**Product:** small metal-gear digital servo

**Who and why**
- Our hobby brand sells to model-car drivers and robot clubs. Plastic-geared servos come back with stripped teeth.
- It is made for us under contract and arrives tested, with our label on top (at least 6 x 10 mm).

**Performance at 6 V**
- Stall torque 0.59 N·m, for a second or two; 0.2 N·m for long periods
- 60 degrees in 0.16 s, unloaded
- 180 degrees of travel; survives being driven past either end at stall torque
- Play at the horn, new: 1.5 degrees at most
- 200,000 sweeps at 0.2 N·m
- Horns 20 mm long

**Fit**
- Panel cut-out 35.6 x 15.6 mm
- 4.0 mm rubber bushes on 41 x 7.4 mm, squeezed in from the ends
- Output axis on the long centre line, 6.2 mm from the middle of the hole pattern
- At most 21 mm below the panel's top face and 36 mm high overall
- Horn: 25-tooth spline, 5.9 mm, at least 3 mm engaged; M2.5 screw
- Mass 25 g, lead included

**Electrical**
- 4.8 to 6.0 V, at most 7.8 W
- Pulses of 500 to 2,500 microseconds every 20 ms
- Lead reaching at least 130 mm out of the end nearest the output, with a three-way 2.54 mm socket, supply in the middle; stands a 10 N tug

**Environment**
- Dry use; no water rating

**Volume and cost**
- 200,000 a year
- US$4.50 ex works, tested and packed

**Maker**
- A contract maker of small drives, with stamping, electronics assembly, plastics moulding, grinding, automatic lathes, milling and gear cutting down to module 0.3. It buys in castings, sintered parts, heat treatment and catalogue components.

**Design reasoning**

**What the horn asks of the inside**

Stall sets the strength. A 20 mm horn at 0.59 N·m pushes 0.59 / 0.020 = 29.5 N sideways on the spline. The sustained 0.2 N·m sets wear and heat. The cut-out sets the width: a body that passes 15.6 mm, with 1 mm walls, leaves about 13 mm inside for every wheel and for the motor.

**A ratio between two limits**

A 12 x 12 mm can motor fits that width. The one chosen gives 3.9 mN·m at stall and 15,500 rpm free, on 1.3 A. With 71 percent gear efficiency, about 92 percent a stage, torque needs at least 0.59 / (0.0039 x 0.71) = 213:1, or 0.602 / (0.0039 x 0.71) = 217:1 with the 0.012 N·m that the lower bush takes. Speed allows at most 15,500 / 62.5 = 248:1.

Three stages would need about 6:1 each. With a 10-tooth pinion at module 0.3, that is a wheel of 18 mm. Four stages fit: 9:40, 10:40 and 10:40 at module 0.3, then 10:30 at module 0.4, together 213:1, which must still rise. The largest wheel is 12.5 mm across its tips.

| Choice | Taken | Alternative | Why it loses |
|---|---|---|---|
| Motor type | Iron core | Coreless | Dearer, and the torque is reached without it |
| Motor position | Upright | Lying down | As long as it is wide, so no height is saved, and it needs a crown gear |
| Feedback | Potentiometer | Magnet and sensor chip | Dearer; the potentiometer is rated for 500,000 cycles |
| Output support | Ball bearing above, steel bush below | Moulded bores | At 114 N and friction 0.2, a 6 mm bore takes 0.07 N·m, 12 percent of stall |
| Middle of case | Glass-filled nylon | Aluminium | About twice the density, with mass already tight |

**Four stages on two pins**

The motor stands at one end and the output at the other. The first and third gears share a 1.48 mm pin, 8.1 mm from the output. The second gear runs on a 1.18 mm pin almost over the motor, standing on a hood that covers the motor pinion.

The stack climbs in order, each gear above the one before. Turning the third gear over would put its 12.34 mm wheel beside the 6 mm part of the output shaft: 8.1 - 6.17 - 3.0 is less than zero. With the wheel low, it passes a shank thinned to 3.6 mm with 0.13 mm to spare.

The gears float 0.15 mm endwise between small hubs and pads, in grease.

**Teeth, pin and bearings at stall**

- Last mesh: 0.59 N·m / 6.075 mm = 97 N. Over 4.2 mm of face at module 0.4, with a form factor near 0.28, the root sees about 206 MPa, some 0.7 of the brass's yield. Nylon teeth would break.
- Flanks: an estimated 870 MPa at stall, where brass begins to yield near 520. Stall is therefore a short-time rating. At 0.2 N·m the estimate is about 510 MPa, too close to that limit to show that the flanks last.
- Long pin: 91 N at its upper socket, 2.4 mm from the middle of the last mesh, makes about 220 N·mm. On a section modulus of 0.32 mm³ that is 700 MPa, which asks for hardened steel.
- Output bearings: the teeth press with 97 / cos 22° = 105 N, and the horn with 29.5 N at mid-spline. Between the end stops, the upper bearing takes at worst (105 x 9.05 + 29.5 x 16.75) / 12.65 = 114 N, and the lower bush 39 N. The catalogue static rating for 6 x 10 x 2.5 is about 200 N.

The two slow pinions are phosphor bronze, harder than the brass wheels they drive.

**Past the end of travel**

Commanded travel is 90 degrees each way. At 95 degrees a 1.5 mm steel pin in the output wheel meets a cradle moulded on the gear deck. The potentiometer's track reaches 110 degrees, so it never takes the blow. The pin pushes with 0.59 / 0.00385 = 153 N. The cradle ends slant by 20 degrees, which leads the push into the thick of the stops.

The bearings feel this push too. The pin alone puts 153 x 7.5 / 12.65 = 91 N on the lower one, where a 3 x 6 x 2 ball bearing is rated for about 70 N. With the slant and the tooth load added, I estimate 120 N there and 130 N on the upper one. The lower end therefore runs in a greased bush of hardened steel of the same size, at 120 N / (3 x 2 mm) = 20 MPa. The shaft has 0.03 mm of play in it, because the moulded centres can lean the shaft by 0.105 / 12.65 x 2 = 0.017 mm over the bush's length.

The shaft's slot pinches the potentiometer's 1.2 mm blade by 0.02 mm, so the feedback adds no play. The slot is 0.15 mm off centre, and the blade enters one way round only.

**Materials and processes at 200,000 a year**

| Pieces | Material | Process | What it asks of the shape |
|---|---|---|---|
| Top case, middle case, bottom cover | PA6-GF30 | Injection moulding | 0.5 degree draft, walls near 1 mm |
| Output gear | Brass C360 | Turned, hobbed, spline broached | A neck where the broach runs out |
| Three wheels | Brass C360 | Turned, broached, hobbed | First and second are one part |
| Motor and first pinions | Brass C360 | Turned, hobbed | Open tooth ends |
| Second and third pinions | Phosphor bronze | Turned, hobbed | The same |
| Two gear pins | 100Cr6 | Turned, hardened, ground | Plain cylinders |
| Lower bush | 100Cr6 | Turned, hardened, ground | A plain ring |
| Board | FR4 | Etched, placed, reflowed | Two layers |
| Label; insulator | PET; foam | Die cut | Flat |
| Grommet | TPE | Injection moulding | Drawn along the lead |

A hob cannot run out against a larger wheel, so each compound gear is a pinion pressed into its wheel. The pinion's shortened teeth sit in a toothed hole and carry the torque on their flanks.

General moulding tolerances would leave pins and bearings too loose. The pin sockets therefore hold -0.025/+0.04 mm, which leaves a pin at most 0.03 mm loose, and the bearing seats have crush ribs that grip 0.06 mm under size. Their centres lie within a circle of 0.105 mm, measured from the long pin.

**Bought parts**

These are the motor, potentiometer, upper bearing, stop pin, four 1.4 x 20 mm case screws, the potentiometer's clamp screw and the finished lead.

**Board and wires**

The board lies flat beside the motor, under the potentiometer. A foam pad insulates it and presses it onto posts in the cover. Its bridge of four 4 A transistors drives the 1.3 A motor. Cutting back in a long stall is left to the control program. If that fails, a jammed motor can overheat and burn someone, so a separate cut-out on the board opens the bridge's supply once more than 0.65 A has flowed for 3 seconds, and keeps it open until the servo is unplugged. That rides out two seconds of stall, and lies between the 1.3 x 0.2 / 0.59 = 0.44 A of sustained work and the 1.3 x 4.8 / 6 = 1.04 A of a stall at 4.8 V. A hung program could hold the bridge at part power, below the cut-out's limit, so the controller's watchdog restarts it with the bridge off. Two wires go to the motor and three to the potentiometer, in loops long enough to solder outside the case. No wire crosses a moving joint. The lead leaves through a soft grommet at the lower seam, with its flange inside the wall.

**Built roof down**

1. Press the pinions, the stop pin and the lower bush into their parts, and grease the bush. Solder motor, potentiometer and lead to the board.
2. Lay the top case in a nest. Press in the upper bearing and both pins.
3. Stack the output, third, second and first gears, greased.
4. Lower the middle case over the pins.
5. Fit the motor, then the potentiometer and its clamp screw.
6. Add pad, board and grommet. Close the cover with the four screws.
7. Turn it over, test it and apply the label.

For service, the four screws open the cover and free the board. Reaching the gears means lifting off the middle case as well.

**Check against the brief**

The model that follows doesn't yet carry the higher ratio asked for here, which holds up its release; the mass waits for the buyer's answer.

| Target | Verdict |
|---|---|
| 0.59 N·m stall | Missed on paper: motor and gears give 0.59, but the bush takes 39 N x 0.2 x 1.5 mm = 0.012 N·m, which leaves 0.58, and the lead, cut-out and bridge take some more. The ratio must rise, within 248:1. Eight teeth on the motor pinion would give 240:1 and 0.155 s, only 3 percent inside the speed asked for, so the gear drag has to be measured and the tooth counts worked out from it |
| 0.2 N·m for long; 200,000 sweeps | Not shown; motor heat and flank wear to be tested, with the output wheel's alloy settled first |
| 0.16 s for 60 degrees | To be tested; calculated 0.138 s at 213:1, before gear drag; the higher ratio will lengthen it |
| 180 degrees; pulse input | Stops allow 190 degrees; control program to be tested |
| Driven past the end | To be tested; estimated 75 MPa in the cradles against 110, 130 N on the upper bearing against about 200, and 20 MPa in the steel bush |
| Play 1.5 degrees | To be tested; estimated 0.8 to 1.3 in nine of ten, and the bush's looser fit adds 0.02 x 3.6 / 12.65 = 0.006 mm at the last mesh, or about 0.05 degree |
| 20 mm horns | To be tested; between the stops, the upper bearing's calculated load is within its static rating, and the bush carries 39 N / (3 x 2 mm) = 6.5 MPa |
| Cut-out | Met: 35.25 x 15.25 mm at the widest, in 35.6 x 15.6 |
| Bushes and output position | Met: 4.0 mm holes with 2.4 mm slots to the ends; axis at 6.2 mm |
| 21 mm below, 36 mm overall | Met: 19 and 32 mm |
| Spline and screw | Met: 3.4 mm of full teeth above the boss, where 3 are asked; M2.5 |
| 25 g | Missed: estimated 28 g with lead. Will the buyer take that, or pay for an aluminium output gear? It saves about 4 g but wears sooner, in the steel bush too, and must still last the 200,000 sweeps |
| 4.8 to 6.0 V, 7.8 W | To be tested; at stall the motor's 6 V x 1.3 A = 7.8 W would take the whole allowance, before the logic's 10 mA. Making room for that takes 6 / 1.29 - 6 / 1.3 = 0.036 ohm, and the lead's two 26 AWG cores add 0.3 m x 0.134 ohm/m = 0.040 ohm; the spread between motors must still be checked. Torque falls at 4.8 V |
| Lead and plug | Met: 150 mm lead, about 5 mm of it inside the case, so about 145 reach out, plug included, against 130; three ways at 2.54 mm, supply in the middle |
| 10 N tug | To be tested |
| Label | Met: 7 x 11.6 mm, at least 6 x 10 |
| Dry use | Met; the seams have no gaskets |
| US$4.50 | Not costed, which must be done before release; served by the iron-core motor, potentiometer, free-cutting brass and shared wheel |

Weak spots, all still open:

- Brass gears and steel bearings cost the 3 g.
- Repeated stalls will wear the flanks and widen the play. At 870 MPa against 520, the output wheel needs a harder alloy, still to be chosen: a wider face alone would take 4.2 x (870 / 520)² = 11.8 mm, for which there is no room.
- If the control program fails to cut back in a long stall, the cut-out is what keeps a jammed motor from burning someone. It must be tested on a jammed servo, at 4.8 V too.
- A horn forced with more than about 0.9 N·m may crack the stops. Does the buyer expect harder knocks? They would take thicker stops.
- The moulded centres must be held closely. An estimated one servo in eighty will have a tight mesh, which the current at final test should show. That is 2,500 a year to rebuild or scrap, unless the moulds hold the centres closer than 0.105 mm.

design.py (build123d, millimetres) builds the pieces and their assembly, and ends with product, the parts list, where each made piece names the folder of its shop programs. Its other words: bodies: what moves as one, the first standing still; joins: how the copies of a body hold; joints: a tree, each at 0 in the pose drawn; couples: gears, screws, belts and cables; cables: drawn only; order: each copy with the way it comes from, and how far; show: about six seconds of the product at work; yearly: how many are made in a year; spec: the ratings, loads, sizes and flows of such a product; drives: what moves each axis; tools: tool points with their payload; tolerances: datums, sizes and fits that matter, by piece. Part 1 of 2:

FILE: design.py
"""Mini digital servo, 25 g class: a motor, four copper-alloy spur stages and a potentiometer in a case of three mouldings."""

import math
from typing import NamedTuple

from build123d import *


# Case: its length and width hold at the upper seam
LENGTH, WIDTH, CORNER_R, WALL, EDGE_R = 35, 15, 0.7, 1, 0.25
DRAFT = 0.5
LEAN = math.tan(math.radians(DRAFT))
LOWER_SEAM, UPPER_SEAM = 1.7, 16
SEAM_BREAK, BLEND_R, STEP_R = 0.1, 0.12, 0.5
FLARE = (UPPER_SEAM - LOWER_SEAM) * LEAN
EAVE_Z, SHOULDER_Z, SHOULDER_X = 24.5, 27.4, 9.3
STEP_X, STEP_Z = 10, 26.4
RIDGE_W, RIDGE_Z, RIDGE_TOP, RIDGE_FOOT = 13.2, 27.6, (-13.3, 13.7), (-15.2, 16.2)
BOSS_D, BOSS_Z, SHAFT_HOLE = 11.8, 28.1, 6.15
FRAME_X, FRAME_L, FRAME_Z = 7.05, 8.5, 28.1
LABEL_L, LABEL_W, LABEL_R, LABEL_T, LABEL_PLAY = 7, 11.6, 0.2, 0.2, 0.1

# Mounting tabs: four open holes of 4 on 41 x 7.4, round a panel cut-out of 35.6 x 15.6
TAB_SPAN, TAB_Z, TAB_T, TAB_R = 47.4, 19, 2, 0.8
MOUNT_D, MOUNT_PITCH, MOUNT_SLOT, MOUNT_R = 4, (41, 7.4), 2.4, 0.3

# Case screws, and the cover's reliefs for their heads
SCREW_PITCH, SCREW_D, SCREW_L, SCREW_HEAD = (31.8, 11.8), 1.4, 20, (2.5, 0.8)
RELIEF_R, RELIEF_Z = 1.5, 0.8
SCREW_HOLE, SCREW_PILOT, PILOT_TOP, COLUMN_R = 1.6, 1.15, 23.7, 1.75
LIP_T, LIP_H, LIP_PLAY, RIB_T, FLOOR_Z = 0.85, 0.9, 0.05, 0.95, 0.9


class Gear(NamedTuple):
    module: float
    teeth: int
    shift: float
    tip: float
    thinning: float = 0.015


def centres(pinion, wheel):
    return wheel.module * (pinion.teeth + wheel.teeth) / 2


PRESSURE_ANGLE = 20
MOTOR_PINION, PINION_1 = Gear(0.3, 9, 0.4, 3.52), Gear(0.3, 10, 0.4, 3.82)
WHEEL_3 = Gear(0.3, 40, -0.4, 12.34)
PINION_2 = PINION_1
WHEEL_1 = WHEEL_2 = WHEEL_3._replace(thinning=0.03)
PINION_3, OUTPUT_WHEEL = Gear(0.4, 10, 0.5, 5.15), Gear(0.4, 30, -0.24, 12.5)
OUTPUT_SPREAD = 0.1  # the last pair's shifts set it further apart, where it works at 22 degrees
OUTPUT_X = -6.2
MIDDLE_X = OUTPUT_X + centres(PINION_3, OUTPUT_WHEEL) + OUTPUT_SPREAD
SECOND_X = MIDDLE_X + centres(PINION_2, WHEEL_3)
MOTOR_X = MIDDLE_X + centres(MOTOR_PINION, WHEEL_1)


class Cluster(NamedTuple):
    wheel: Gear
    pinion: Gear
    z: float
    face: float
    length: float
    stub: float
    bore: float
    relief: float


GEAR_1 = Cluster(WHEEL_1, PINION_1, z=14.55, face=0.8, length=3.2, stub=3.3, bore=1.5, relief=1)
GEAR_2 = GEAR_1._replace(z=16.65, length=3.6, bore=1.2)
GEAR_3 = Cluster(WHEEL_3, PINION_3, z=17.8, face=2.2, length=6.85, stub=4.2, bore=1.5, relief=0)
# The press is on the stub's tips only, and the two slender pinions' bores are relieved under it, clear of the pin
STUB_PRESS, STUB_ROOT_PLAY, STUB_SINK, BORE_RELIEF = 0.015, 0.15, 0.1, 0.05
LEAD_IN, FINE_LEAD_IN, TIP_ROOM, ROOM = 0.15, 0.1, 0.15, 0.2
# Gears bear endwise on plain hubs and pads only; they float 0.15, and at any end of that the wheels stay 0.15 or more apart
HUB_D, HUB_H, GREASE_GAP, END_PLAY = 2.2, 0.15, 0.05, 0.1
# Both pins are pressed to the floor of their sockets in the top case, by a hundredth of their diameter; the middle case's sockets are a lighter push fit, and shut them in
PIN_PLAY, PIN_PRESS_SHARE, PIN_PUSH, PIN_BOSS_D = 0.02, 0.01, 0.01, 3.2
LONG_PIN_D, LONG_PIN_Z, LONG_PIN_L = GEAR_1.bore - PIN_PLAY, 12.7, 14
SHORT_PIN_D, SHORT_PIN_Z, SHORT_PIN_L = GEAR_2.bore - PIN_PLAY, 15.8, 10

# Output: a 25T servo spline with an M2.5 horn screw
SPLINE_TEETH, SPLINE_D, SPLINE_ROOT, SPLINE_TOP, SPLINE_CHAMFER = 25, 5.9, 5.24, 32, (0.35, 0.5)
SPLINE_VEE = 0.35
HORN_THREAD, HORN_PITCH, HORN_SINK = 2.5, 0.45, 3
HORN_DEPTH, HORN_DRILL_DEPTH = 4.5, 6.3
NECK_D, NECK_TOP = 5.1, 27.9  # inside the boss, where the spline's broach runs out and sheds its chips
OUTPUT_WHEEL_Z, OUTPUT_FACE, COLLAR_D, SHANK_D, OUTPUT_END = 20.25, 4.2, 6.8, 3.6, 11
# The slot pinches the potentiometer's blade, and lies off centre so that the blade enters one way round only
BLADE_T, BLADE_PINCH, DRIVE_SLOT_Y, DRIVE_SLOT_H = 1.2, 0.02, 0.15, 1.4
DRIVE_SLOT_W = BLADE_T - BLADE_PINCH
TRAVEL, STOP_ANGLE = 90, 95
STOP_PIN_D, STOP_PIN_L, STOP_PIN_R, STOP_PIN_HOLE = 1.5, 8, 3.85, 1.48  # ISO 8734, pressed in flush with the wheel's top face
STOP_PIN_Z = OUTPUT_WHEEL_Z + OUTPUT_FACE - STOP_PIN_L
STOP_X, STOP_Y = (-12, -6.8, -1.8), (2.6, 5.2, 6.3)
STOP_PLAY, STOP_FLOOR_ROOM, STOP_FILLET, STOP_SLANT = 0.15, 0.45, 0.8, 20


class Bearing(NamedTuple):
    bore: float
    outside: float
    width: float
    inner_land: float
    outer_land: float
    z: float


UPPER_BEARING = Bearing(6, 10, 2.5, 7, 8.9, z=24.7)  # MR106
LOWER_BEARING = Bearing(3, 6, 2, 3, 6, z=12.3)  # a plain bush of hardened steel, which bears the push of the end stops
SHAFT_PLAY, SEAT_PLAY, CRUSH = 0.01, 0.04, 0.06  # on diameters: shaft in bearing, moulded seat, and its crush ribs
BUSH_PLAY = 0.03  # on diameter: the shaft turns freely in the bush, even when the moulded centres lean it
CRUSH_RIBS, CRUSH_RIB_W = 6, 0.25
# Bands on diameters: the moulded pin sockets and ribbed seats, and the compound gears' bores, stubs and toothed holes, with the lower bush and its journal
SOCKET_BAND, SEAT_BAND, UPPER_SEAT_BAND, GEAR_BAND = [-0.025, 0.04], [-0.04, 0.04], [-0.05, 0.05], [-0.006, 0.006]
CENTRE_ZONE = 0.105  # the circle within which the centre of each socket and seat lies

# Motor, and the deck and hood above it
MOTOR_D, MOTOR_L, MOTOR_Z, MOTOR_PLAY = 12, 12, 13.5, 0.05
MOTOR_BOSS, MOTOR_REAR_BOSS, MOTOR_SHAFT, MOTOR_TAG = (4, 0.7), 0.5, 1, (-5.45, 4.2, 0.6)
MOTOR_KEY_Y, MOTOR_KEY_HOLE, MOTOR_PEG = 3.75, 1.4, (1.3, 0.7)
MOTOR_CLAMP_Y, MOTOR_CLAMP_L, MOTOR_CLAMP_CRUSH = 4, 3, 0.04
MOTOR_PINION_Z, MOTOR_PINION_L, MOTOR_KNURL = 14.4, 1.1, 1.04
DECK_Z, HOOD_D, HOOD_Z = 14.3, 6.2, 15.65
MOTOR_RIB_X, MOTOR_RIB_Z = 3.4, 4

# Potentiometer, its clamp screw and the ribs that key it
POT_L, POT_W, POT_H, POT_Z, POT_BUSH, POT_SHAFT = 9, 9.5, 3.2, 10, (5, 0.8), 2.5
POT_TAG_X, POT_TAG_PITCH, POT_TAG_Z = 5.7, 2, -2.9
POT_SCREW_X, POT_SCREW_D, POT_SCREW_L, POT_SCREW_HEAD, POT_PILOT = -12.55, 1.7, 5, (3.2, 0.9, 5), 1.4
POT_RIBS = (OUTPUT_X - 3, OUTPUT_X + 3)

# Board, with its controller toward the cover; wire holes are measured from its middle
BOARD_X, BOARD_Z, BOARD_L, BOARD_W, BOARD_T, BOARD_R = -5.8, 4.5, 16.6, 12.8, 0.8, 0.5
LEAD_HOLE_X, LEAD_HOLE_PITCH, MOTOR_HOLE, POT_HOLE_X = -6.8, 2, (5.4, 4.2), 7.1
POWER_HOLE_D, POT_HOLE_D = 0.8, 0.6
PAD_X, PAD_L, PAD_W, PAD_R, PAD_T = OUTPUT_X + 0.4, 7.6, 8.8, 1, 1.5

# Lead, grommet and three-way servo socket at 2.54 pitch
WIRE_D, WIRE_PITCH, LEAD_Z = 1, 1.05, 3.1
NOTCH_W, NOTCH_H, GROMMET_FLANGE, GROMMET_SQUEEZE = 5.2, 2.8, (0.9, 6.6, 3.6), 0.35
PLUG_L, PLUG_W, PLUG_T, PLUG_PITCH = 14, 7.9, 2.6, 2.54
# The 150 long lead turns back at the grommet and lies folded behind the case, as (bend radius, degrees to the left) or (0, length)
LEAD_LEGS = [(3.2, -45), (3.2, -58), (0, 8), (0, 17), (3.6, -77), (0, 18), (3.6, -90), (3.6, -90), (0, 16), (3.6, 90), (3.6, 90), (0, 18), (3.6, -90), (3.6, -90), (0, 9)]
MOTOR_WIRE_D, POT_WIRE_D = 0.7, 0.55
# Service loops stand above the board, so that it is soldered outside the case and swings clear of the clamp screw
MOTOR_LOOP_Z, POT_LOOP_LEG, POT_LOOP_R, POT_LOOP_LEAN = 7, 4.4, 1.8, 27

UP = (Align.CENTER, Align.CENTER, Align.MIN)
DOWN = (Align.CENTER, Align.CENTER, Align.MAX)


def polar(radius, degrees):
    return radius * math.cos(math.radians(degrees)), radius * math.sin(math.radians(degrees))


def level(z):
    return Plane.XY.offset(z)


def drill_point(d):
    """Height of the cone that a 118 degree drill leaves."""
    return d / 2 / math.tan(math.radians(59))


def root_diameter(gear):
    return gear.module * (gear.teeth - 2.5 + 2 * gear.shift)


def half_tooth(gear, radius):
    """Half the angle that an involute tooth spans at this radius."""
    pressure, pitch_r = math.radians(PRESSURE_ANGLE), gear.module * gear.teeth / 2
    thickness = gear.module * (math.pi / 2 + 2 * gear.shift * math.tan(pressure)) - gear.thinning
    roll = math.acos(min(1, pitch_r * math.cos(pressure) / radius))
    return math.degrees(thickness / 2 / pitch_r + math.tan(pressure) - pressure - math.tan(roll) + roll)


def tooth_outline(gear, root=None, tip=None):
    """Spur teeth between two diameters, with one tooth on the x axis."""
    root_r, tip_r = (root or root_diameter(gear)) / 2, (tip or gear.tip) / 2
    start_r = max(root_r, gear.module * gear.teeth / 2 * math.cos(math.radians(PRESSURE_ANGLE)))
    flank = [(r, half_tooth(gear, r)) for r in (start_r, start_r + 0.4 * (tip_r - start_r), tip_r)]
    foot, land, pitch = flank[0][1], flank[-1][1], 360 / gear.teeth
    with BuildSketch() as outline:
        with BuildLine():
            for middle in (k * pitch for k in range(gear.teeth)):
                for side in (-1, 1):
                    ThreePointArc(*(polar(r, middle + side * half) for r, half in flank))
                    if start_r > root_r:
                        Line(polar(root_r, middle + side * foot), polar(start_r, middle + side * foot))
                ThreePointArc(*(polar(tip_r, middle + a) for a in (-land, 0, land)))
                ThreePointArc(*(polar(root_r, middle + a) for a in (foot, pitch / 2, pitch - foot)))
        make_face()
    return outline.sketch


def stub_socket(cluster):
    """The toothed hole of a wheel, tight on the tips of its pinion's stub and size for size on the flanks."""
    return tooth_outline(cluster.pinion, root_diameter(cluster.pinion) + STUB_ROOT_PLAY, cluster.stub - STUB_PRESS)


def room_outline(z, inset=0):
    """The inside of the case at this height, between the four screw columns."""
    inset += (z - UPPER_SEAM) * LEAN
    column = COLUMN_R + inset
    with BuildSketch() as outline:
        Rectangle(LENGTH - 2 * (WALL + inset), WIDTH - 2 * (WALL + inset))
        with GridLocations(SCREW_PITCH[0] + 2 * column, SCREW_PITCH[1] + 2 * column, 2, 2):
            RectangleRounded(4 * column, 4 * column, column, mode=Mode.SUBTRACT)
        corners = [v for v in outline.vertices() if abs(v.X) > LENGTH / 2 - WALL - inset - 0.01 or abs(v.Y) > WIDTH / 2 - WALL - inset - 0.01]
        fillet(corners, 0.3)
    return level(z) * outline.sketch


def hollow(mouth, floor, inset=0):
    """The room between two heights, rounded where the walls meet its floor."""
    with BuildPart() as room:
        loft([room_outline(mouth, inset), room_outline(floor, inset + LIP_PLAY if floor < mouth else inset)], ruled=True)
        fillet(room.edges().group_by(Axis.Z)[0 if floor < mouth else -1], EDGE_R)
    return room.part


def ribbed_seat(d, depth):
    """Its mouth lies on z = 0, and it runs upward; crush ribs grip and centre a ring or boss, and the wall carries the load."""
    with BuildPart() as seat:
        with BuildSketch():
            Circle((d + SEAT_PLAY) / 2)
            with PolarLocations(d / 2, CRUSH_RIBS):
                Rectangle(2 * CRUSH_RIB_W, CRUSH_RIB_W, mode=Mode.SUBTRACT)
            Circle((d - CRUSH) / 2)
        extrude(amount=depth)
        Cone(d / 2 + LEAD_IN, d / 2 - CRUSH, 2 * LEAD_IN, align=UP)
    return seat.part


def roof_block(elevation, width, blends=()):
    """A side elevation drawn out across the case, its flanks drafted from this width at the upper seam; blends are (corner, radius)."""
    rise = SPLINE_TOP - UPPER_SEAM
    with BuildPart() as block:
        with BuildSketch(Plane.XZ) as side:
            Polygon(*elevation, align=None)
            for corner, radius in blends:
                fillet(side.vertices().sort_by_distance(corner)[0], radius)
        extrude(amount=WIDTH, both=True)
        with BuildSketch(Plane.YZ):
            with Locations((0, UPPER_SEAM)):
                Trapezoid(width, rise, 90 - DRAFT, align=(Align.CENTER, Align.MIN))
        extrude(amount=TAB_SPAN, both=True, mode=Mode.INTERSECT)
    return block.part


def top_case_room():
    """The gear chamber: one wall inside the shoulders and the ridge."""
    end, eave = LENGTH / 2, EAVE_Z - WALL
    shoulders = [(-end, UPPER_SEAM), (end, UPPER_SEAM), (end, eave), (STEP_X - WALL / 2, STEP_Z - WALL + 0.1), (SHOULDER_X - WALL / 2, SHOULDER_Z - WALL),
                 (-SHOULDER_X + 0.2, SHOULDER_Z - WALL), (-end, eave)]
    ridge = [(RIDGE_FOOT[0] + 1.4 * WALL, EAVE_Z), (RIDGE_FOOT[1] - 1.5 * WALL, EAVE_Z - 0.4), (RIDGE_TOP[1] - WALL / 2, RIDGE_Z - WALL), (RIDGE_TOP[0] + 0.4 * WALL, RIDGE_Z - WALL)]
    with BuildPart() as room:
        add(roof_block(shoulders, WIDTH))
        add(roof_block(ridge, RIDGE_W - 1.6 * WALL))
        loft([room_outline(UPPER_SEAM), room_outline(RIDGE_Z)], ruled=True, mode=Mode.INTERSECT)
    return room.part


def mount_openings():
    """Four holes, each with a slot to the tab's end; throats and mouths are rounded."""
    with BuildSketch() as openings:
        with GridLocations(*MOUNT_PITCH, 2, 2):
            Circle(MOUNT_D / 2)
        with GridLocations(TAB_SPAN, MOUNT_PITCH[1], 2, 2):
            Rectangle(TAB_SPAN - MOUNT_PITCH[0], MOUNT_SLOT)
        with GridLocations(TAB_SPAN + MOUNT_D, 0, 2, 1):
            Rectangle(MOUNT_D, WIDTH)
        corners = [v for v in openings.vertices() if abs(abs(abs(v.Y) - MOUNT_PITCH[1] / 2) - MOUNT_SLOT / 2) < 0.01]
        fillet(corners, MOUNT_R)
    return level(TAB_Z) * openings.sketch


def roof_ridge():
    """The ridge with its two ramps, the shaft boss and the label frame, their edges blended."""
    ridge = [(RIDGE_FOOT[0], EAVE_Z + 0.4), (RIDGE_FOOT[1], EAVE_Z), (RIDGE_TOP[1], RIDGE_Z), (RIDGE_TOP[0], RIDGE_Z)]
    with BuildPart() as frame:
        with BuildSketch(level(SHOULDER_Z)):
            with Locations((FRAME_X, 0)):
                Rectangle(FRAME_L, RIDGE_W + 2 * (RIDGE_Z - SHOULDER_Z) * LEAN)
        extrude(amount=FRAME_Z - SHOULDER_Z, taper=DRAFT)
        fillet(frame.edges().group_by(Axis.Z)[-1], BLEND_R)
    with BuildPart() as roof:
        add(roof_block(ridge, RIDGE_W + 2 * (RIDGE_Z - UPPER_SEAM) * LEAN))
        fillet(roof.edges().filter_by(lambda e: e.center().Z > EAVE_Z + 1), BLEND_R)
        with Locations((OUTPUT_X, 0, RIDGE_Z)):
            Cylinder(BOSS_D / 2, BOSS_Z - RIDGE_Z, align=UP)
        root, crown = roof.edges().filter_by(GeomType.CIRCLE).filter_by(lambda e: e.radius > 1).sort_by(Axis.Z)
        fillet(crown, EDGE_R)
        fillet(root, BLEND_R)
        add(frame.part)
    return roof.part


def make_top_case():
    end, tab_top, roof = LENGTH / 2, TAB_Z + TAB_T, RIDGE_Z - WALL / 2
    eave_x = end - (EAVE_Z - tab_top) * LEAN
    tab = [(end, UPPER_SEAM), (end, TAB_Z), (TAB_SPAN / 2, TAB_Z), (TAB_SPAN / 2, tab_top), (end, tab_top), (eave_x, EAVE_Z)]
    elevation = [*tab, (STEP_X, STEP_Z), (SHOULDER_X, SHOULDER_Z), (-SHOULDER_X, SHOULDER_Z), *((-x, z) for x, z in reversed(tab))]
    step = [((STEP_X, STEP_Z), STEP_R), ((SHOULDER_X, SHOULDER_Z), STEP_R), ((-SHOULDER_X, SHOULDER_Z), STEP_R)]
    seat, post_z = UPPER_BEARING, GEAR_2.z + GEAR_2.length + END_PLAY
    with BuildPart() as case:
        # Shoulders and tabs
        add(roof_block(elevation, WIDTH, step))
        uprights = case.edges().filter_by(lambda e: abs(e.tangent_at().Z) > 0.99)
        fillet(uprights.filter_by(lambda e: abs(e.center().X) > end + 1), TAB_R)
        uprights = case.edges().filter_by(lambda e: abs(e.tangent_at().Z) > 0.99 and abs(abs(e.center().X) - end) < 0.1)
        fillet(uprights, CORNER_R)
        rim = case.edges().filter_by(lambda e: e.bounding_box().min.Z > EAVE_Z - 0.01 and (abs(e.center().Y) > 1 or abs(e.center().X) > end - 1))
        fillet(rim, EDGE_R)
        chamfer(case.faces().sort_by(Axis.Z)[0].edges(), SEAM_BREAK)
        extrude(mount_openings(), amount=TAB_T, dir=(0, 0, 1), mode=Mode.SUBTRACT)
        fillet(case.edges().filter_by(Plane.XY).filter_by_position(Axis.Z, tab_top - 0.01, tab_top + 0.01), BLEND_R)
        # Ridge, shaft boss and label frame
        add(roof_ridge())
        with Locations((FRAME_X, 0, FRAME_Z)):
            Box(LABEL_L + 2 * LABEL_PLAY, LABEL_W + 2 * LABEL_PLAY, LABEL_T, align=DOWN, mode=Mode.SUBTRACT)
        # Gear chamber, with the bearing housing, two pin bosses and their ribs
        add(top_case_room(), mode=Mode.SUBTRACT)
        with BuildSketch(level(seat.z)):
            with Locations((OUTPUT_X, 0)):
                Circle(seat.outside / 2 + LIP_T)
                Rectangle(seat.outside / 2, WIDTH - 1.6 * WALL)
            with Locations((MIDDLE_X, 0)):
                Circle(PIN_BOSS_D / 2)
                Rectangle(RIB_T, WIDTH - 1.6 * WALL)
                Rectangle(PIN_BOSS_D / 2 + WALL, 2 * RIB_T, align=(Align.MAX, Align.CENTER))
            with Locations(((MIDDLE_X + SECOND_X) / 2, 0)):
                Rectangle(SECOND_X - MIDDLE_X, RIB_T)
        extrude(amount=roof - seat.z)
        with Locations((SECOND_X, 0, post_z)):
            Cone(PIN_BOSS_D / 2, PIN_BOSS_D / 2 + (roof - post_z) * LEAN, roof - post_z, align=UP)
        with BuildSketch(level(STEP_Z)):
            with Locations((SECOND_X, 0)):
                Rectangle(RIB_T, WIDTH - 1.4 * WALL)
        extrude(amount=post_z + WALL / 2 - STEP_Z, taper=DRAFT)
        with Locations((SECOND_X, 0, roof)):
            Box(RIB_T, RIDGE_W - WALL, roof - STEP_Z, align=DOWN)
        # Bearing seat, relieved over the inner ring; pin sockets; pilot holes
        with Locations((OUTPUT_X, 0, seat.z)):
            add(ribbed_seat(seat.outside, seat.width), mode=Mode.SUBTRACT)
            Cylinder(seat.outer_land / 2, seat.width + 0.1, align=UP, mode=Mode.SUBTRACT)
            Cylinder(SHAFT_HOLE / 2, BOSS_Z - seat.z, align=UP, mode=Mode.SUBTRACT)
        for x, d, mouth, pin_top in ((MIDDLE_X, LONG_PIN_D, seat.z, LONG_PIN_Z + LONG_PIN_L), (SECOND_X, SHORT_PIN_D, post_z, SHORT_PIN_Z + SHORT_PIN_L)):
            socket_r = d * (1 - PIN_PRESS_SHARE) / 2
            with Locations((x, 0, mouth)):
                Cylinder(socket_r, pin_top - mouth, align=UP, mode=Mode.SUBTRACT)
                Cone(socket_r + FINE_LEAD_IN, socket_r, LEAD_IN, align=UP, mode=Mode.SUBTRACT)
        with Locations(level(UPPER_SEAM)), GridLocations(*SCREW_PITCH, 2, 2):
            Cylinder(SCREW_PILOT / 2, PILOT_TOP - UPPER_SEAM, align=UP, mode=Mode.SUBTRACT)
            Cone(SCREW_HOLE / 2, SCREW_PILOT / 2, 0.4, align=UP, mode=Mode.SUBTRACT)
    return case.part


def stop_track():
    """The way of the stop pin, with a rounded floor. The pin meets its ends at the stop angle; they are slanted, and so lead its push outward into the thick of the stops."""
    floor, width = STOP_PIN_Z - STOP_FLOOR_ROOM, STOP_PIN_D + 2 * STOP_PLAY
    end = STOP_ANGLE - math.degrees(STOP_PLAY / math.cos(math.radians(STOP_SLANT)) / STOP_PIN_R)
    with BuildSketch(level(floor)) as way:
        with BuildLine():
            arc = CenterArc((OUTPUT_X, 0), STOP_PIN_R, 180 - end, 2 * end)
        SlotArc(arc, width)
        for tip, side in ((arc @ 0, 1), (arc @ 1, -1)):
            heading = side * (STOP_SLANT - end)
            with Locations(tip + Vector(*polar(width / 2, heading))):
                SlotCenterToCenter(width, width, rotation=heading)
    with BuildPart() as track:
        extrude(way.sketch, amount=OUTPUT_WHEEL_Z - floor, taper=-DRAFT)
        fillet(track.edges().group_by(Axis.Z)[0], STOP_FILLET)
    return track.part


def make_middle_case():
    seat, lip_top, stop_top = LOWER_BEARING, UPPER_SEAM + LIP_H, OUTPUT_WHEEL_Z - ROOM
    inner_y, pot_back, hood_top = WIDTH / 2 - WALL, POT_Z - POT_H, GEAR_2.z - GREASE_GAP
    deck_pad, wheel_room, long_floor = GEAR_1.z - GREASE_GAP, WHEEL_1.tip / 2 + TIP_ROOM, LONG_PIN_Z - ROOM
    lip_gap = 3.4
    with BuildPart() as case:
        with BuildSketch(level(LOWER_SEAM)):
            RectangleRounded(LENGTH + 2 * FLARE, WIDTH + 2 * FLARE, CORNER_R + FLARE)
        extrude(amount=UPPER_SEAM - LOWER_SEAM, taper=DRAFT)
        chamfer(case.edges().group_by(Axis.Z)[0] + case.edges().group_by(Axis.Z)[-1], SEAM_BREAK)
        # Locating lip round the sunken gear deck, broken beside the first and second wheels
        loft([room_outline(UPPER_SEAM, LIP_PLAY), room_outline(lip_top, 2 * LIP_PLAY)], ruled=True)
        add(hollow(lip_top, DECK_Z, 2 * LIP_PLAY + LIP_T), mode=Mode.SUBTRACT)
        with Locations((MIDDLE_X, 0, DECK_Z)):
            Box(2 * lip_gap, 2 * inner_y, lip_top - DECK_Z, align=UP, mode=Mode.SUBTRACT)
        with BuildSketch(level(UPPER_SEAM)):
            with Locations((SECOND_X, 0)):
                Circle(wheel_room)
            with Locations(((MIDDLE_X + SECOND_X) / 2, 0)):
                Rectangle(SECOND_X - MIDDLE_X + 2 * lip_gap, WIDTH)
        extrude(amount=LIP_H, mode=Mode.SUBTRACT)
        # Two end stops on the deck, clear of the lower bearing and the wheels; the stop pin's track ends in them as a cradle
        with BuildSketch(level(DECK_Z)):
            (tail, heel, nose), (inside, flank, back) = STOP_X, STOP_Y
            Polygon((tail, back), (tail, flank), (heel - 2 * WALL, flank), (heel, inside), (nose, inside), (nose, back), align=None)
            mirror(about=Plane.XZ)
            with Locations((OUTPUT_X, 0)):
                Circle(seat.outside / 2 + ROOM, mode=Mode.SUBTRACT)
            with Locations((MIDDLE_X, 0)):
                Circle(wheel_room, mode=Mode.SUBTRACT)
        extrude(amount=stop_top - DECK_Z, taper=DRAFT)
        add(stop_track(), mode=Mode.SUBTRACT)
        # Hood over the motor pinion, which steadies the short pin and lets the first wheel pass; thrust pads
        with BuildSketch(level(DECK_Z)):
            with Locations((MOTOR_X, 0)):
                Circle(HOOD_D / 2)
            with Locations((MIDDLE_X, 0)):
                Circle(wheel_room, mode=Mode.SUBTRACT)
        extrude(amount=hood_top - HUB_H - DECK_Z, taper=DRAFT)
        with Locations((SECOND_X, 0, hood_top), (MIDDLE_X, 0, deck_pad)):
            Cylinder(HUB_D / 2, 2 * HUB_H, align=DOWN)
        # Room below the deck
        add(hollow(LOWER_SEAM, MOTOR_Z), mode=Mode.SUBTRACT)
        # Ribs on both walls: they key the potentiometer and back the board, stop the board's end, and cradle the motor
        ribs = [*((x, POT_W / 2 + LIP_PLAY, BOARD_Z + ROOM) for x in POT_RIBS), (BOARD_X + BOARD_L / 2 + ROOM + WALL / 2, inner_y - WALL, BOARD_Z - 1.5),
                *((MOTOR_X + side * MOTOR_RIB_X, inner_y - 2.2, MOTOR_RIB_Z) for side in (-1, 1))]
        for x, tip, foot in ribs:
            with BuildSketch(level(MOTOR_Z)):
                with Locations((x, 0)):
                    Rectangle(WALL, WIDTH - WALL)
                    Rectangle(WALL, 2 * tip, mode=Mode.SUBTRACT)
            extrude(amount=foot - MOTOR_Z, taper=DRAFT)
        # Bearing tube and web, on which the potentiometer seats; its screw boss, cut short so that the screw clamps; the long pin's boss
        for x, d, foot in ((OUTPUT_X, seat.outside + 2 * LIP_T, POT_Z), (POT_SCREW_X, 2 * POT_SCREW_D, pot_back + ROOM), (MIDDLE_X, PIN_BOSS_D, long_floor - 0.8)):
            with Locations((x, 0, foot)):
                Cone(d / 2, d / 2 + (MOTOR_Z - foot) * LEAN, MOTOR_Z - foot, align=UP)
        for start, stop, foot in ((-LENGTH / 2 + WALL / 2, POT_SCREW_X, pot_back + WALL), (POT_SCREW_X, OUTPUT_X, POT_Z), (OUTPUT_X, MIDDLE_X, long_floor - 0.5)):
            with BuildSketch(level(MOTOR_Z)):
                with Locations(((start + stop) / 2, 0)):
                    Rectangle(stop - start, RIB_T)
            extrude(amount=foot - MOTOR_Z, taper=DRAFT)
        # Motor pocket: crush ribs centre the motor's boss, and two pegs in its front face take its torque
        pocket_r, (peg_d, peg_h) = (MOTOR_D + MOTOR_PLAY) / 2, MOTOR_PEG
        with Locations((MOTOR_X, 0, MOTOR_Z)):
            Cone(pocket_r + (MOTOR_Z - MOTOR_RIB_Z) * LEAN, pocket_r, MOTOR_Z - MOTOR_RIB_Z, align=DOWN, mode=Mode.SUBTRACT)
            add(ribbed_seat(MOTOR_BOSS[0], HOOD_Z - MOTOR_Z), mode=Mode.SUBTRACT)
            with GridLocations(0, 2 * MOTOR_KEY_Y, 1, 2):
                Cone(peg_d / 2 - FINE_LEAD_IN, peg_d / 2, peg_h, align=DOWN)
        # Seats in line for the bearing and the potentiometer's bush; pin sockets, screw holes and the grommet's notch
        with Locations((OUTPUT_X, 0, DECK_Z)):
            add(ribbed_seat(seat.outside, seat.width), rotation=(180, 0, 0), mode=Mode.SUBTRACT)
        with Locations((OUTPUT_X, 0, POT_Z)):
            add(ribbed_seat(POT_BUSH[0], seat.z - POT_Z), mode=Mode.SUBTRACT)
        for x, d, mouth, floor in ((MIDDLE_X, LONG_PIN_D, deck_pad, long_floor), (SECOND_X, SHORT_PIN_D, hood_top, HOOD_Z + ROOM)):
            socket_r = (d - PIN_PUSH) / 2
            with Locations((x, 0, mouth)):
                Cylinder(socket_r, mouth - floor, align=DOWN, mode=Mode.SUBTRACT)
                Cone(socket_r, socket_r + FINE_LEAD_IN, FINE_LEAD_IN, align=DOWN, mode=Mode.SUBTRACT)
        # The short pin's socket ends in a cone, which keeps the pin off the motor's shaft
        with Locations((SECOND_X, 0, HOOD_Z)):
            Cone((SHORT_PIN_D - PIN_PUSH) / 2 - ROOM, (SHORT_PIN_D - PIN_PUSH) / 2, ROOM, align=UP, mode=Mode.SUBTRACT)
        with Locations((POT_SCREW_X, 0, pot_back)):
            Cylinder(POT_PILOT / 2, POT_SCREW_L + 1.5, align=UP, mode=Mode.SUBTRACT)
        with Locations(level(LOWER_SEAM)), GridLocations(*SCREW_PITCH, 2, 2):
            Cylinder(SCREW_HOLE / 2, UPPER_SEAM - LOWER_SEAM, align=UP, mode=Mode.SUBTRACT)
        with Locations((-LENGTH / 2, 0, LOWER_SEAM)):
            Box(3 * WALL, NOTCH_W, NOTCH_H, align=UP, mode=Mode.SUBTRACT)
    return case.part


GROMMET_X = -LENGTH / 2 + WALL - (UPPER_SEAM - LOWER_SEAM - GROMMET_FLANGE[2]) * LEAN


def make_bottom_cover():
    lip_top, lip_y = LOWER_SEAM + LIP_H, WIDTH / 2 - WALL + FLARE - LIP_PLAY - LIP_T / 2
    flange_t, flange_w, _ = GROMMET_FLANGE
    with BuildPart() as cover:
        with BuildSketch(level(LOWER_SEAM)):
            RectangleRounded(LENGTH + 2 * FLARE, WIDTH + 2 * FLARE, CORNER_R + FLARE)
        extrude(amount=-LOWER_SEAM, taper=2 * DRAFT)
        fillet(cover.edges().group_by(Axis.Z)[0], EDGE_R)
        with BuildSketch():
            with GridLocations(SCREW_PITCH[0] + 2 * RELIEF_R, SCREW_PITCH[1] + 2 * RELIEF_R, 2, 2):
                RectangleRounded(4 * RELIEF_R, 4 * RELIEF_R, RELIEF_R)
        extrude(amount=RELIEF_Z, mode=Mode.SUBTRACT)
        ears = cover.edges().filter_by_position(Axis.Z, RELIEF_Z - 0.01, RELIEF_Z + 0.01)
        fillet(ears.filter_by(lambda e: abs(e.center().X) > LENGTH / 2 - 0.2 or abs(e.center().Y) > WIDTH / 2 - 0.2), BLEND_R)
        with Locations(level(RELIEF_Z)), GridLocations(*SCREW_PITCH, 2, 2):
            Cylinder(SCREW_HOLE / 2, LOWER_SEAM - RELIEF_Z, align=UP, mode=Mode.SUBTRACT)
        # Locating lip, cut down under the motor
        loft([room_outline(LOWER_SEAM, LIP_PLAY), room_outline(lip_top, 2 * LIP_PLAY)], ruled=True)
        add(hollow(lip_top, FLOOR_Z, 2 * LIP_PLAY + LIP_T), mode=Mode.SUBTRACT)
        with Locations((MOTOR_X, 0, LOWER_SEAM)):
            Box(MOTOR_D / 2, WIDTH, LIP_H, align=UP, mode=Mode.SUBTRACT)
        with Locations((MOTOR_X, 0, FLOOR_Z)):
            Cylinder(MOTOR_D / 2 + 2 * LIP_PLAY, lip_top - FLOOR_Z, align=UP, mode=Mode.SUBTRACT)
        # Two crush ribs, by which the case screws clamp the motor against the deck
        with BuildSketch(level(FLOOR_Z)):
            with Locations((MOTOR_X, MOTOR_CLAMP_Y), (MOTOR_X, -MOTOR_CLAMP_Y)):
                Rectangle(MOTOR_CLAMP_L, RIB_T)
        extrude(amount=MOTOR_Z - MOTOR_L + MOTOR_CLAMP_CRUSH - FLOOR_Z, taper=20)
        # Four posts, onto which the foam pad presses the board
        with BuildSketch(level(FLOOR_Z)):
            with Locations(*((x, side * (lip_y - 0.3)) for x in POT_RIBS for side in (-1, 1))):
                Rectangle(2 * WALL, 1.2 * WALL)
        extrude(amount=BOARD_Z - BOARD_T - FLOOR_Z, taper=DRAFT)
        # Pocket for the grommet's flange, with a rib behind it
        with Locations((GROMMET_X + flange_t + RIB_T / 2 - 0.1, 0, FLOOR_Z)):
            Box(RIB_T + 0.2, flange_w + WALL, LEAD_Z - WIRE_D / 2 - 0.1 - FLOOR_Z, align=UP)
        with Locations((GROMMET_X + flange_t, 0, LOWER_SEAM)):
            Box(2 * WALL, flange_w + 0.1, LIP_H, align=(Align.MAX, Align.CENTER, Align.MIN), mode=Mode.SUBTRACT)
    return cover.part


def make_label():
    with BuildPart() as label:
        with BuildSketch():
            RectangleRounded(LABEL_L, LABEL_W, LABEL_R)
        extrude(amount=LABEL_T)
    return label.part


def output_profile():
    """Radius and height along the turned outside of the output gear, from its lower end up."""
    lower, upper, wheel_top = LOWER_BEARING, UPPER_BEARING, OUTPUT_WHEEL_Z + OUTPUT_FACE
    shoulder, seat_top, tip_r = lower.z + lower.width + GREASE_GAP, upper.z + upper.width, OUTPUT_WHEEL.tip / 2
    lower_r, upper_r, collar_top = (lower.bore - BUSH_PLAY) / 2, (upper.bore - SHAFT_PLAY) / 2, upper.z - END_PLAY
    return [(lower_r - LEAD_IN, OUTPUT_END), (lower_r, OUTPUT_END + 2 * LEAD_IN), (lower_r, shoulder), (SHANK_D / 2, shoulder),
            (SHANK_D / 2, OUTPUT_WHEEL_Z), (tip_r, OUTPUT_WHEEL_Z), (tip_r, wheel_top), (COLLAR_D / 2, wheel_top), (COLLAR_D / 2, collar_top), (upper_r, collar_top),
            (upper_r, seat_top - 2 * LEAD_IN), (SPLINE_D / 2, seat_top), (NECK_D / 2, seat_top), (NECK_D / 2, NECK_TOP), (SPLINE_D / 2, NECK_TOP),
            (SPLINE_D / 2, SPLINE_TOP - SPLINE_CHAMFER[1]), (SPLINE_D / 2 - SPLINE_CHAMFER[0], SPLINE_TOP)]


def make_output_gear():
    tap_drill = HORN_THREAD - HORN_PITCH
    with BuildPart() as gear:
        with BuildSketch(Plane.XZ):
            Polygon((0, OUTPUT_END), *output_profile(), (0, SPLINE_TOP), align=None)
        revolve()
        with Locations((0, 0, OUTPUT_WHEEL_Z)):
            Cylinder(OUTPUT_WHEEL.tip, OUTPUT_FACE, align=UP, mode=Mode.SUBTRACT)
        extrude(level(OUTPUT_WHEEL_Z) * tooth_outline(OUTPUT_WHEEL), amount=OUTPUT_FACE)
        # Spline: square vee grooves
        with BuildSketch(level(NECK_TOP)):
            with PolarLocations(SPLINE_ROOT / 2, SPLINE_TEETH, start_angle=180 / SPLINE_TEETH):
                Polygon((0, 0), (SPLINE_VEE, -SPLINE_VEE), (SPLINE_VEE, SPLINE_VEE), align=None)
        extrude(amount=SPLINE_TOP - NECK_TOP, mode=Mode.SUBTRACT)
        with Locations((0, 0, SPLINE_TOP)):
            CounterSinkHole(HORN_THREAD / 2, HORN_SINK / 2, HORN_DEPTH, 90)
            Hole(tap_drill / 2, HORN_DRILL_DEPTH)
        with Locations((0, 0, SPLINE_TOP - HORN_DRILL_DEPTH)):
            Cone(0, tap_drill / 2, drill_point(tap_drill), align=DOWN, mode=Mode.SUBTRACT)
        # Slot for the potentiometer's blade and the stop pin's hole, each with a lead-in
        with Locations((0, DRIVE_SLOT_Y, OUTPUT_END)):
            Box(SHANK_D, DRIVE_SLOT_W, DRIVE_SLOT_H, align=UP, mode=Mode.SUBTRACT)
        with BuildSketch(Plane.YZ):
            with Locations((DRIVE_SLOT_Y, OUTPUT_END)):
                Trapezoid(DRIVE_SLOT_W + 2 * LEAD_IN, 2 * LEAD_IN, 45, align=(Align.CENTER, Align.MIN))
        extrude(amount=SHANK_D / 2, both=True, mode=Mode.SUBTRACT)
        with Locations((-STOP_PIN_R, 0, OUTPUT_WHEEL_Z)):
            Cylinder(STOP_PIN_HOLE / 2, UPPER_BEARING.z - OUTPUT_WHEEL_Z, align=UP, mode=Mode.SUBTRACT)
            Cone(STOP_PIN_HOLE / 2 + FINE_LEAD_IN, STOP_PIN_HOLE / 2, FINE_LEAD_IN, align=UP, mode=Mode.SUBTRACT)
    return gear.part


def wheel(cluster):
    """A countersink leads the pinion's stub into the toothed hole."""
    sink_r = (cluster.stub + STUB_SINK) / 2
    with BuildPart() as part:
        extrude(tooth_outline(cluster.wheel), amount=cluster.face)
        extrude(stub_socket(cluster), amount=cluster.face, mode=Mode.SUBTRACT)
        with Locations((0, 0, cluster.face)):
            Cone(0, sink_r, sink_r, align=DOWN, mode=Mode.SUBTRACT)
    return part.part


def pinion_profile(cluster):
    """Radius and height along a pinion's blank: the stub with its lead-in, the full teeth, and the thrust hub."""
    stub_r, tip_r, teeth_top = cluster.stub / 2, cluster.pinion.tip / 2, cluster.length - HUB_H
    return [(stub_r - FINE_LEAD_IN, 0), (stub_r, LEAD_IN), (stub_r, cluster.face), (tip_r, cluster.face), (tip_r, teeth_top), (HUB_D / 2, teeth_top), (HUB_D / 2, cluster.length)]


def pinion(cluster):
    with BuildPart() as part:
        extrude(tooth_outline(cluster.pinion, tip=cluster.pinion.tip + 0.02), amount=cluster.length)
        with BuildSketch(Plane.XZ):
            Polygon((cluster.bore / 2, 0), *pinion_profile(cluster), (cluster.bore / 2, cluster.length), align=None)
        revolve(mode=Mode.INTERSECT)
        if cluster.relief:
            Cylinder((cluster.bore + BORE_RELIEF) / 2, cluster.relief, align=UP, mode=Mode.SUBTRACT)
    return part.part


def make_first_wheel():
    return wheel(GEAR_1)


def make_second_wheel():
    return wheel(GEAR_2)


def make_third_wheel():
    return wheel(GEAR_3)


def make_first_pinion():
    return pinion(GEAR_1)


def make_second_pinion():
    return pinion(GEAR_2)


def make_third_pinion():
    return pinion(GEAR_3)


def make_motor_pinion():
    """Its teeth are chamfered at the end that slides into mesh."""
    tip_r = MOTOR_PINION.tip / 2
    with BuildPart() as part:
        extrude(tooth_outline(MOTOR_PINION, tip=MOTOR_PINION.tip + 0.02), amount=MOTOR_PINION_L)
        with BuildSketch(Plane.XZ):
            Polygon((MOTOR_SHAFT / 2, 0), (tip_r, 0), (tip_r, MOTOR_PINION_L - LEAD_IN), (tip_r - 2 * LEAD_IN, MOTOR_PINION_L), (MOTOR_SHAFT / 2, MOTOR_PINION_L), align=None)
        revolve(mode=Mode.INTERSECT)
    return part.part


def pin(d, length, lead_in):
    with BuildPart() as part:
        Cylinder(d / 2, length, align=UP)
        chamfer(part.edges().filter_by(GeomType.CIRCLE), lead_in)
    return part.part


def make_long_pin():
    return pin(LONG_PIN_D, LONG_PIN_L, LEAD_IN)


def make_short_pin():
    return pin(SHORT_PIN_D, SHORT_PIN_L, FINE_LEAD_IN)


def make_stop_pin():
    return pin(STOP_PIN_D, STOP_PIN_L, LEAD_IN)


def ring(inside, outside, width):
    with BuildPart() as part:
        Cylinder(outside / 2, width, align=UP)
        Hole(inside / 2)
        chamfer(part.edges().filter_by(GeomType.CIRCLE), 0.08)
    return part.part


def make_upper_inner_ring():
    return ring(UPPER_BEARING.bore, UPPER_BEARING.inner_land, UPPER_BEARING.width)


def make_upper_outer_ring():
    return ring(UPPER_BEARING.inner_land + 0.2, UPPER_BEARING.outside, UPPER_BEARING.width)


def make_lower_bush():
    return ring(LOWER_BEARING.bore, LOWER_BEARING.outside, LOWER_BEARING.width)


ARMATURE_D, ARMATURE_Z, ARMATURE_L = 8, -8, 6.5


def make_motor_can():
    """Can, magnets and end cap with its two tags; the front face, with two locating holes, lies on z = 0."""
    tag_x, tag_y, tag_z = MOTOR_TAG
    with BuildPart() as can:
        Cylinder(MOTOR_D / 2, MOTOR_L, align=DOWN)
        fillet(can.edges().sort_by(Axis.Z)[-1], 0.5)
        Cylinder(MOTOR_BOSS[0] / 2, MOTOR_BOSS[1], align=UP)
        with GridLocations(0, 2 * MOTOR_KEY_Y, 1, 2):
            Cylinder(MOTOR_KEY_HOLE / 2, 2 * MOTOR_PEG[1], align=DOWN, mode=Mode.SUBTRACT)
        with Locations((0, 0, -MOTOR_L)):
            Cylinder(MOTOR_BOSS[0] / 2, MOTOR_REAR_BOSS, align=DOWN)
        with Locations((tag_x - MOTOR_WIRE_D / 2, 0, tag_z - MOTOR_L)), GridLocations(0, 2 * tag_y, 1, 2):
            Box(2.2, 0.9, 0.25, align=(Align.MIN, Align.CENTER, Align.MAX))
        with Locations((0, 0, -MOTOR_L + 0.2)):
            Cylinder(MOTOR_SHAFT / 2 + 0.02, MOTOR_L + MOTOR_BOSS[1], align=UP, mode=Mode.SUBTRACT)
        with Locations((0, 0, -MOTOR_L + 1.2)):
            Cylinder(ARMATURE_D / 2 + 0.2, MOTOR_L - 2.2, align=UP, mode=Mode.SUBTRACT)
    return can.part


def make_motor_rotor():
    """Shaft with its knurled end, three-pole armature and commutator."""
    with BuildPart() as rotor:
        with Locations((0, 0, -MOTOR_L + 0.3)):
            Cylinder(MOTOR_SHAFT / 2, MOTOR_L - 0.3 + MOTOR_PINION_Z + MOTOR_PINION_L - MOTOR_Z, align=UP)
        with Locations((0, 0, MOTOR_PINION_Z - MOTOR_Z)):
            Cylinder(MOTOR_KNURL / 2, MOTOR_PINION_L, align=UP)
        with BuildSketch(level(ARMATURE_Z)):
            Circle(ARMATURE_D / 2)
            with PolarLocations(ARMATURE_D / 2, 3):
                Rectangle(ARMATURE_D / 2, 0.8, mode=Mode.SUBTRACT)
        extrude(amount=ARMATURE_L)
        with Locations((0, 0, ARMATURE_Z)):
            Cylinder(MOTOR_SHAFT * 1.2, 2.6, align=DOWN)
    return rotor.part


def make_potentiometer():
    """Body, pilot bush and three tags; the face that seats lies on z = 0."""
    with BuildPart() as body:
        with BuildSketch():
            RectangleRounded(POT_L, POT_W, 0.5)
        extrude(amount=-POT_H)
        Cylinder(POT_BUSH[0] / 2, POT_BUSH[1], align=UP)
        chamfer(body.edges().sort_by(Axis.Z)[-1], FINE_LEAD_IN)
        with Locations((POT_TAG_X, 0, POT_TAG_Z)), GridLocations(0, POT_TAG_PITCH, 1, 3):
            Box(POT_TAG_X - POT_L / 2, 0.8, 0.25, align=(Align.MAX, Align.CENTER, Align.CENTER))
        with Locations((0, 0, POT_BUSH[1])):
            Hole(POT_SHAFT / 2 + 0.02, POT_H - 0.2)
    return body.part


def make_potentiometer_shaft():
    """Two unequal flats leave a blade, which the slot of the output gear pinches."""
    foot, blade_z, top = POT_BUSH[1] + 0.3 - POT_H, POT_BUSH[1], OUTPUT_END + DRIVE_SLOT_H - END_PLAY - POT_Z
    with BuildPart() as shaft:
        with Locations((0, 0, foot)):
            Cylinder(POT_SHAFT / 2, top - foot, align=UP)
        with Locations((0, DRIVE_SLOT_Y, blade_z)), GridLocations(0, BLADE_T + POT_SHAFT, 1, 2):
            Box(POT_SHAFT, POT_SHAFT, top - blade_z, align=UP, mode=Mode.SUBTRACT)
        chamfer(shaft.edges().group_by(Axis.Z)[-1].filter_by(GeomType.LINE), LEAD_IN)
    return shaft.part


def pan_screw(d, length, head_d, head_h, flange_d=0):
    """A thread-forming screw with a cross recess; the head bears on z = 0."""
    with BuildPart() as screw:
        Cylinder(head_d / 2, head_h, align=UP)
        fillet(screw.edges().sort_by(Axis.Z)[-1], 0.6 * head_h)
        if flange_d:
            Cylinder(flange_d / 2, head_h / 3, align=UP)
        Cylinder(d / 2, length, align=DOWN)
        chamfer(screw.edges().sort_by(Axis.Z)[0], d / 5)
        with BuildSketch(level(head_h)):
            Rectangle(0.6 * head_d, 0.16 * head_d)
            Rectangle(0.16 * head_d, 0.6 * head_d)
        extrude(amount=-0.7 * head_h, taper=8, mode=Mode.SUBTRACT)
    return screw.part


def make_case_screw():
    return pan_screw(SCREW_D, SCREW_L, *SCREW_HEAD)


def make_clamp_screw():
    return pan_screw(POT_SCREW_D, POT_SCREW_L, *POT_SCREW_HEAD)


LEAD_HOLES = [(LEAD_HOLE_X, k * LEAD_HOLE_PITCH) for k in (-1, 0, 1)]
MOTOR_HOLES = [(MOTOR_HOLE[0], k * MOTOR_HOLE[1]) for k in (-1, 1)]
POT_HOLES = [(POT_HOLE_X, k * POT_TAG_PITCH) for k in (-1, 0, 1)]


def make_board():
    with BuildPart() as board:
        with BuildSketch():
            RectangleRounded(BOARD_L, BOARD_W, BOARD_R)
            with Locations(*LEAD_HOLES, *MOTOR_HOLES):
                Circle(POWER_HOLE_D / 2, mode=Mode.SUBTRACT)
            with Locations(*POT_HOLES):
                Circle(POT_HOLE_D / 2, mode=Mode.SUBTRACT)
        extrude(amount=BOARD_T)
    return board.part


def make_insulator():
    """Self-adhesive foam: the bridge's transistors squeeze it by about a quarter."""
    with BuildPart() as pad:
        with BuildSketch():
            RectangleRounded(PAD_L, PAD_W, PAD_R)
        extrude(amount=PAD_T)
    return pad.part


def make_grommet():
    """The cover squeezes the neck in the notch and so onto the lead; the flange takes the lead's pull on the inside of the wall."""
    flange_t, flange_w, flange_h = GROMMET_FLANGE
    with BuildPart() as grommet:
        Box(flange_t, flange_w, flange_h, align=(Align.MIN, Align.CENTER, Align.MIN))
        Box(WALL, NOTCH_W, NOTCH_H + GROMMET_SQUEEZE, align=(Align.MAX, Align.CENTER, Align.MIN))
        with BuildSketch(Plane.YZ):
            with Locations((0, LEAD_Z - LOWER_SEAM)):
                SlotCenterToCenter(2 * WIRE_PITCH, WIRE_D)
        extrude(amount=WALL, both=True, mode=Mode.SUBTRACT)
    return grommet.part


def make_plug():
    """Three-way socket for 0.64 square pins; the wires enter at x = 0."""
    with BuildPart() as plug:
        Box(PLUG_L, PLUG_W, PLUG_T, align=(Align.MIN, Align.CENTER, Align.MIN))
        chamfer(plug.edges().filter_by(Axis.X).group_by(Axis.Z)[-1], 0.5)
        with Locations((0, 0, PLUG_T / 2)), GridLocations(0, PLUG_PITCH, 1, 3):
            Box(4, 1.6, 1.6, mode=Mode.SUBTRACT)
        with Locations((PLUG_L, 0, PLUG_T / 2)), GridLocations(0, PLUG_PITCH, 1, 3):
            Box(12, 0.9, 0.9, mode=Mode.SUBTRACT)
        with Locations((PLUG_L / 2, 0, PLUG_T)), GridLocations(0, PLUG_PITCH, 1, 3):
            Box(4, 1.4, 0.8, mode=Mode.SUBTRACT)
    return plug.part


def meshed(turn, gear, mate, toward):
    """How far the mate is turned, so that its teeth fall between those of the gear; it lies in the direction toward."""
    return (toward + 180 + 180 / mate.teeth - (turn - toward) * gear.teeth / mate.teeth) % (360 / mate.teeth)


TURN_3 = meshed(0, OUTPUT_WHEEL, PINION_3, 0)
TURN_2 = meshed(TURN_3, WHEEL_3, PINION_2, 0)
TURN_1 = meshed(TURN_2, WHEEL_2, PINION_1, 180)
TURN_MOTOR = meshed(TURN_1, WHEEL_1, MOTOR_PINION, 0)


def lead_course():
    """Stations along the lead's middle, from the grommet to the plug: x, y and heading."""
    stations = [(GROMMET_X, 0, 180)]
    for radius, amount in LEAD_LEGS:
        x, y, heading = stations[-1]
        turn = amount if radius else 0
        dx, dy = polar(2 * radius * math.sin(math.radians(abs(turn) / 2)) if radius else amount, heading + turn / 2)
        stations.append((x + dx, y + dy, heading + turn))
    return stations


LEAD = lead_course()

def lead_wire(k):
    """One core, k = -1, 0 or 1: it lies flat in the grommet, twists on edge for the folds, and spreads into the plug."""
    points = [((BOARD_X + LEAD_HOLE_X, k * (LEAD_HOLE_PITCH - POWER_HOLE_D / 2), BOARD_Z - BOARD_T - WIRE_D / 2), (-1, 0, 0)), ((GROMMET_X + GROMMET_FLANGE[0], k * WIRE_PITCH, LEAD_Z), (-1, 0, 0))]
    for n, (x, y, heading) in enumerate(LEAD):
        pitch, height = (PLUG_PITCH, PLUG_W / 2) if n == len(LEAD_LEGS) else (WIRE_PITCH, LEAD_Z if n < 4 else WIRE_PITCH + WIRE_D / 2)
        across, up = polar(k * pitch, min(45 * n, 90))
        dx, dy = polar(across, heading - 90)
        points.append(((x + dx, y + dy, height - up), (*polar(1, heading), 0)))
    return [["case", list(at), list(way)] for at, way in points]


def motor_wire(k):
    """Up from the board, over in a half circle, and down past the board's end to the motor's tag."""
    hole_x, tag_x, y = BOARD_X + MOTOR_HOLE[0], MOTOR_X + MOTOR_TAG[0], k * MOTOR_TAG[1]
    radius = (tag_x - hole_x) / 2
    points = [((hole_x, k * MOTOR_HOLE[1], BOARD_Z), (0, 0, 1)), ((hole_x, y, MOTOR_LOOP_Z), (0, 0, 1)), ((hole_x + radius, y, MOTOR_LOOP_Z + radius), (1, 0, 0)),
              ((tag_x, y, MOTOR_LOOP_Z), (0, 0, -1)), ((tag_x, y, MOTOR_Z - MOTOR_L + MOTOR_TAG[2]), (0, 0, -1))]
    return [["case", list(at), list(way)] for at, way in points]


def pot_wire(k):
    """Up from the tag, leaning clear of the long pin's boss, over in a half circle, and down to the board."""
    rise, lean = polar(1, POT_LOOP_LEAN * (k or 1))
    up, across = Vector(0, lean, rise), Vector(POT_LOOP_R, 0, 0)
    tag = Vector(OUTPUT_X + POT_TAG_X - POT_WIRE_D, k * POT_TAG_PITCH, POT_Z + POT_TAG_Z)
    centre = tag + up * POT_LOOP_LEG + across
    points = [(tag, up), (centre - across, up), (centre + up * POT_LOOP_R, (1, 0, 0)), (centre + across, -up), ((BOARD_X + POT_HOLE_X, k * POT_TAG_PITCH, BOARD_Z), (0, 0, -1))]
    return [["case", list(at), list(way)] for at, way in points]


if __name__ == "__main__":
    first = Location((MIDDLE_X, 0, GEAR_1.z), TURN_1)
    second = Location((SECOND_X, 0, GEAR_2.z), TURN_2)
    third = Location((MIDDLE_X, 0, GEAR_3.z), TURN_3)
    upper, lower = Location((OUTPUT_X, 0, UPPER_BEARING.z)), Location((OUTPUT_X, 0, LOWER_BEARING.z))
    motor, pot = Location((MOTOR_X, 0, MOTOR_Z)), Location((OUTPUT_X, 0, POT_Z))
    head_down = Rotation(180, 0, 0)
    case_screw = make_case_screw()
    assembly = Compound(children=[
        Location() * make_middle_case(),  # Middle case-1
        Location() * make_top_case(),  # Top case-1
        Location() * make_bottom_cover(),  # Bottom cover-1
        *[Location((0, 0, RELIEF_Z)) * place * head_down * case_screw for place in GridLocations(*SCREW_PITCH, 2, 2)],  # Case screw
        Location((FRAME_X, 0, FRAME_Z - LABEL_T)) * make_label(),  # Label-1
        Location((OUTPUT_X, 0, 0)) * make_output_gear(),  # Output gear-1
        Location((OUTPUT_X - STOP_PIN_R, 0, STOP_PIN_Z)) * make_stop_pin(),  # Stop pin-1
        upper * make_upper_inner_ring(),  # Upper inner ring-1
        upper * make_upper_outer_ring(),  # Upper outer ring-1
        lower * make_lower_bush(),  # Lower bush-1
        first * make_first_wheel(),  # First wheel-1
        first * make_first_pinion(),  # First pinion-1
        second * make_second_wheel(),  # Second wheel-1
        second * make_second_pinion(),  # Second pinion-1
        third * make_third_wheel(),  # Third wheel-1
        third * make_third_pinion(),  # Third pinion-1
        Location((MIDDLE_X, 0, LONG_PIN_Z)) * make_long_pin(),  # Long pin-1
        Location((SECOND_X, 0, SHORT_PIN_Z)) * make_short_pin(),  # Short pin-1
        motor * make_motor_can(),  # Motor can-1
        motor * make_motor_rotor(),  # Motor rotor-1
        Location((MOTOR_X, 0, MOTOR_PINION_Z), TURN_MOTOR) * make_motor_pinion(),  # Motor pinion-1
        pot * make_potentiometer(),  # Potentiometer-1
        pot * make_potentiometer_shaft(),  # Potentiometer shaft-1
        Location((POT_SCREW_X, 0, POT_Z - POT_H)) * head_down * make_clamp_screw(),  # Clamp screw-1
        Location((BOARD_X, 0, BOARD_Z)) * head_down * make_board(),  # Board-1
        Location((PAD_X, 0, POT_Z - POT_H)) * head_down * make_insulator(),  # Insulator-1
        Location((GROMMET_X, 0, LOWER_SEAM)) * make_grommet(),  # Grommet-1
        Location((*LEAD[-1][:2], PLUG_W / 2), LEAD[-1][2]) * Rotation(90, 0, 0) * Location((0, 0, -PLUG_T / 2)) * make_plug(),  # Plug-1
    ])

STAGES = [(MOTOR_PINION, WHEEL_1), (PINION_1, WHEEL_2), (PINION_2, WHEEL_3), (PINION_3, OUTPUT_WHEEL)]
RATIOS = [big.teeth / small.teeth for small, big in STAGES]
MOTOR_RPM, MOTOR_STALL, EFFICIENCY = 15500, 0.0039, 0.71
STALL_TORQUE = round(MOTOR_STALL * math.prod(RATIOS) * EFFICIENCY, 2)
SPEED = round(6 * MOTOR_RPM / math.prod(RATIOS))

CASE = {"material": "PA6-GF30", "finish": "#2e2e30 plastic"}
BRASS = {"material": "brass C360", "finish": "brass"}
BRONZE = {"material": "phosphor bronze", "finish": "bronze"}  # the two slow pinions are of a harder copper alloy than their wheels
PIN = {"material": "bearing steel 100Cr6", "finish": "steel"}
MOTOR = {"bought": f"iron-core brushed DC motor 12 x 12, knurled shaft 1, 6 V, {MOTOR_RPM} rpm, stall 3.9 mN m at 1.3 A", "material": "steel"}
POT = {"bought": "servo potentiometer 9 mm, 5k linear, 220 degrees, flatted shaft, 500000 cycles"}
MR106 = {"bought": "miniature ball bearing MR106, 6 x 10 x 2.5", "material": "steel", "finish": "steel"}
SCREWS = [f"Case screw-{n}" for n in range(1, 5)]
ABOVE, BELOW = [0, 0, 1], [0, 0, -1]


def case_tolerances(*bores):
    """Each bore is (x, z, band). Every mesh has a gear on the long pin, so its socket comes first and places the others."""
    features = [{"at": [x, 0, z], "size": band, "position": CENTRE_ZONE} for x, z, band in bores]
    return {"datums": [[0, (WIDTH - WALL) / 2, UPPER_SEAM], features[0]["at"], features[1]["at"]], "features": features}


def pinion_tolerances(cluster):
    return {"features": [{"at": [0, 0, z], "d": d, "size": GEAR_BAND} for z, d in ((cluster.length - HUB_H, cluster.bore), (cluster.face / 2, cluster.stub))]}


def wheel_tolerances(cluster):
    return {"features": [{"at": [0, 0, cluster.face / 2], "d": cluster.stub - STUB_PRESS, "size": GEAR_BAND}]}


product = {
    "name": "Mini digital metal-gear servo, 25 g",
    "yearly": 200000,
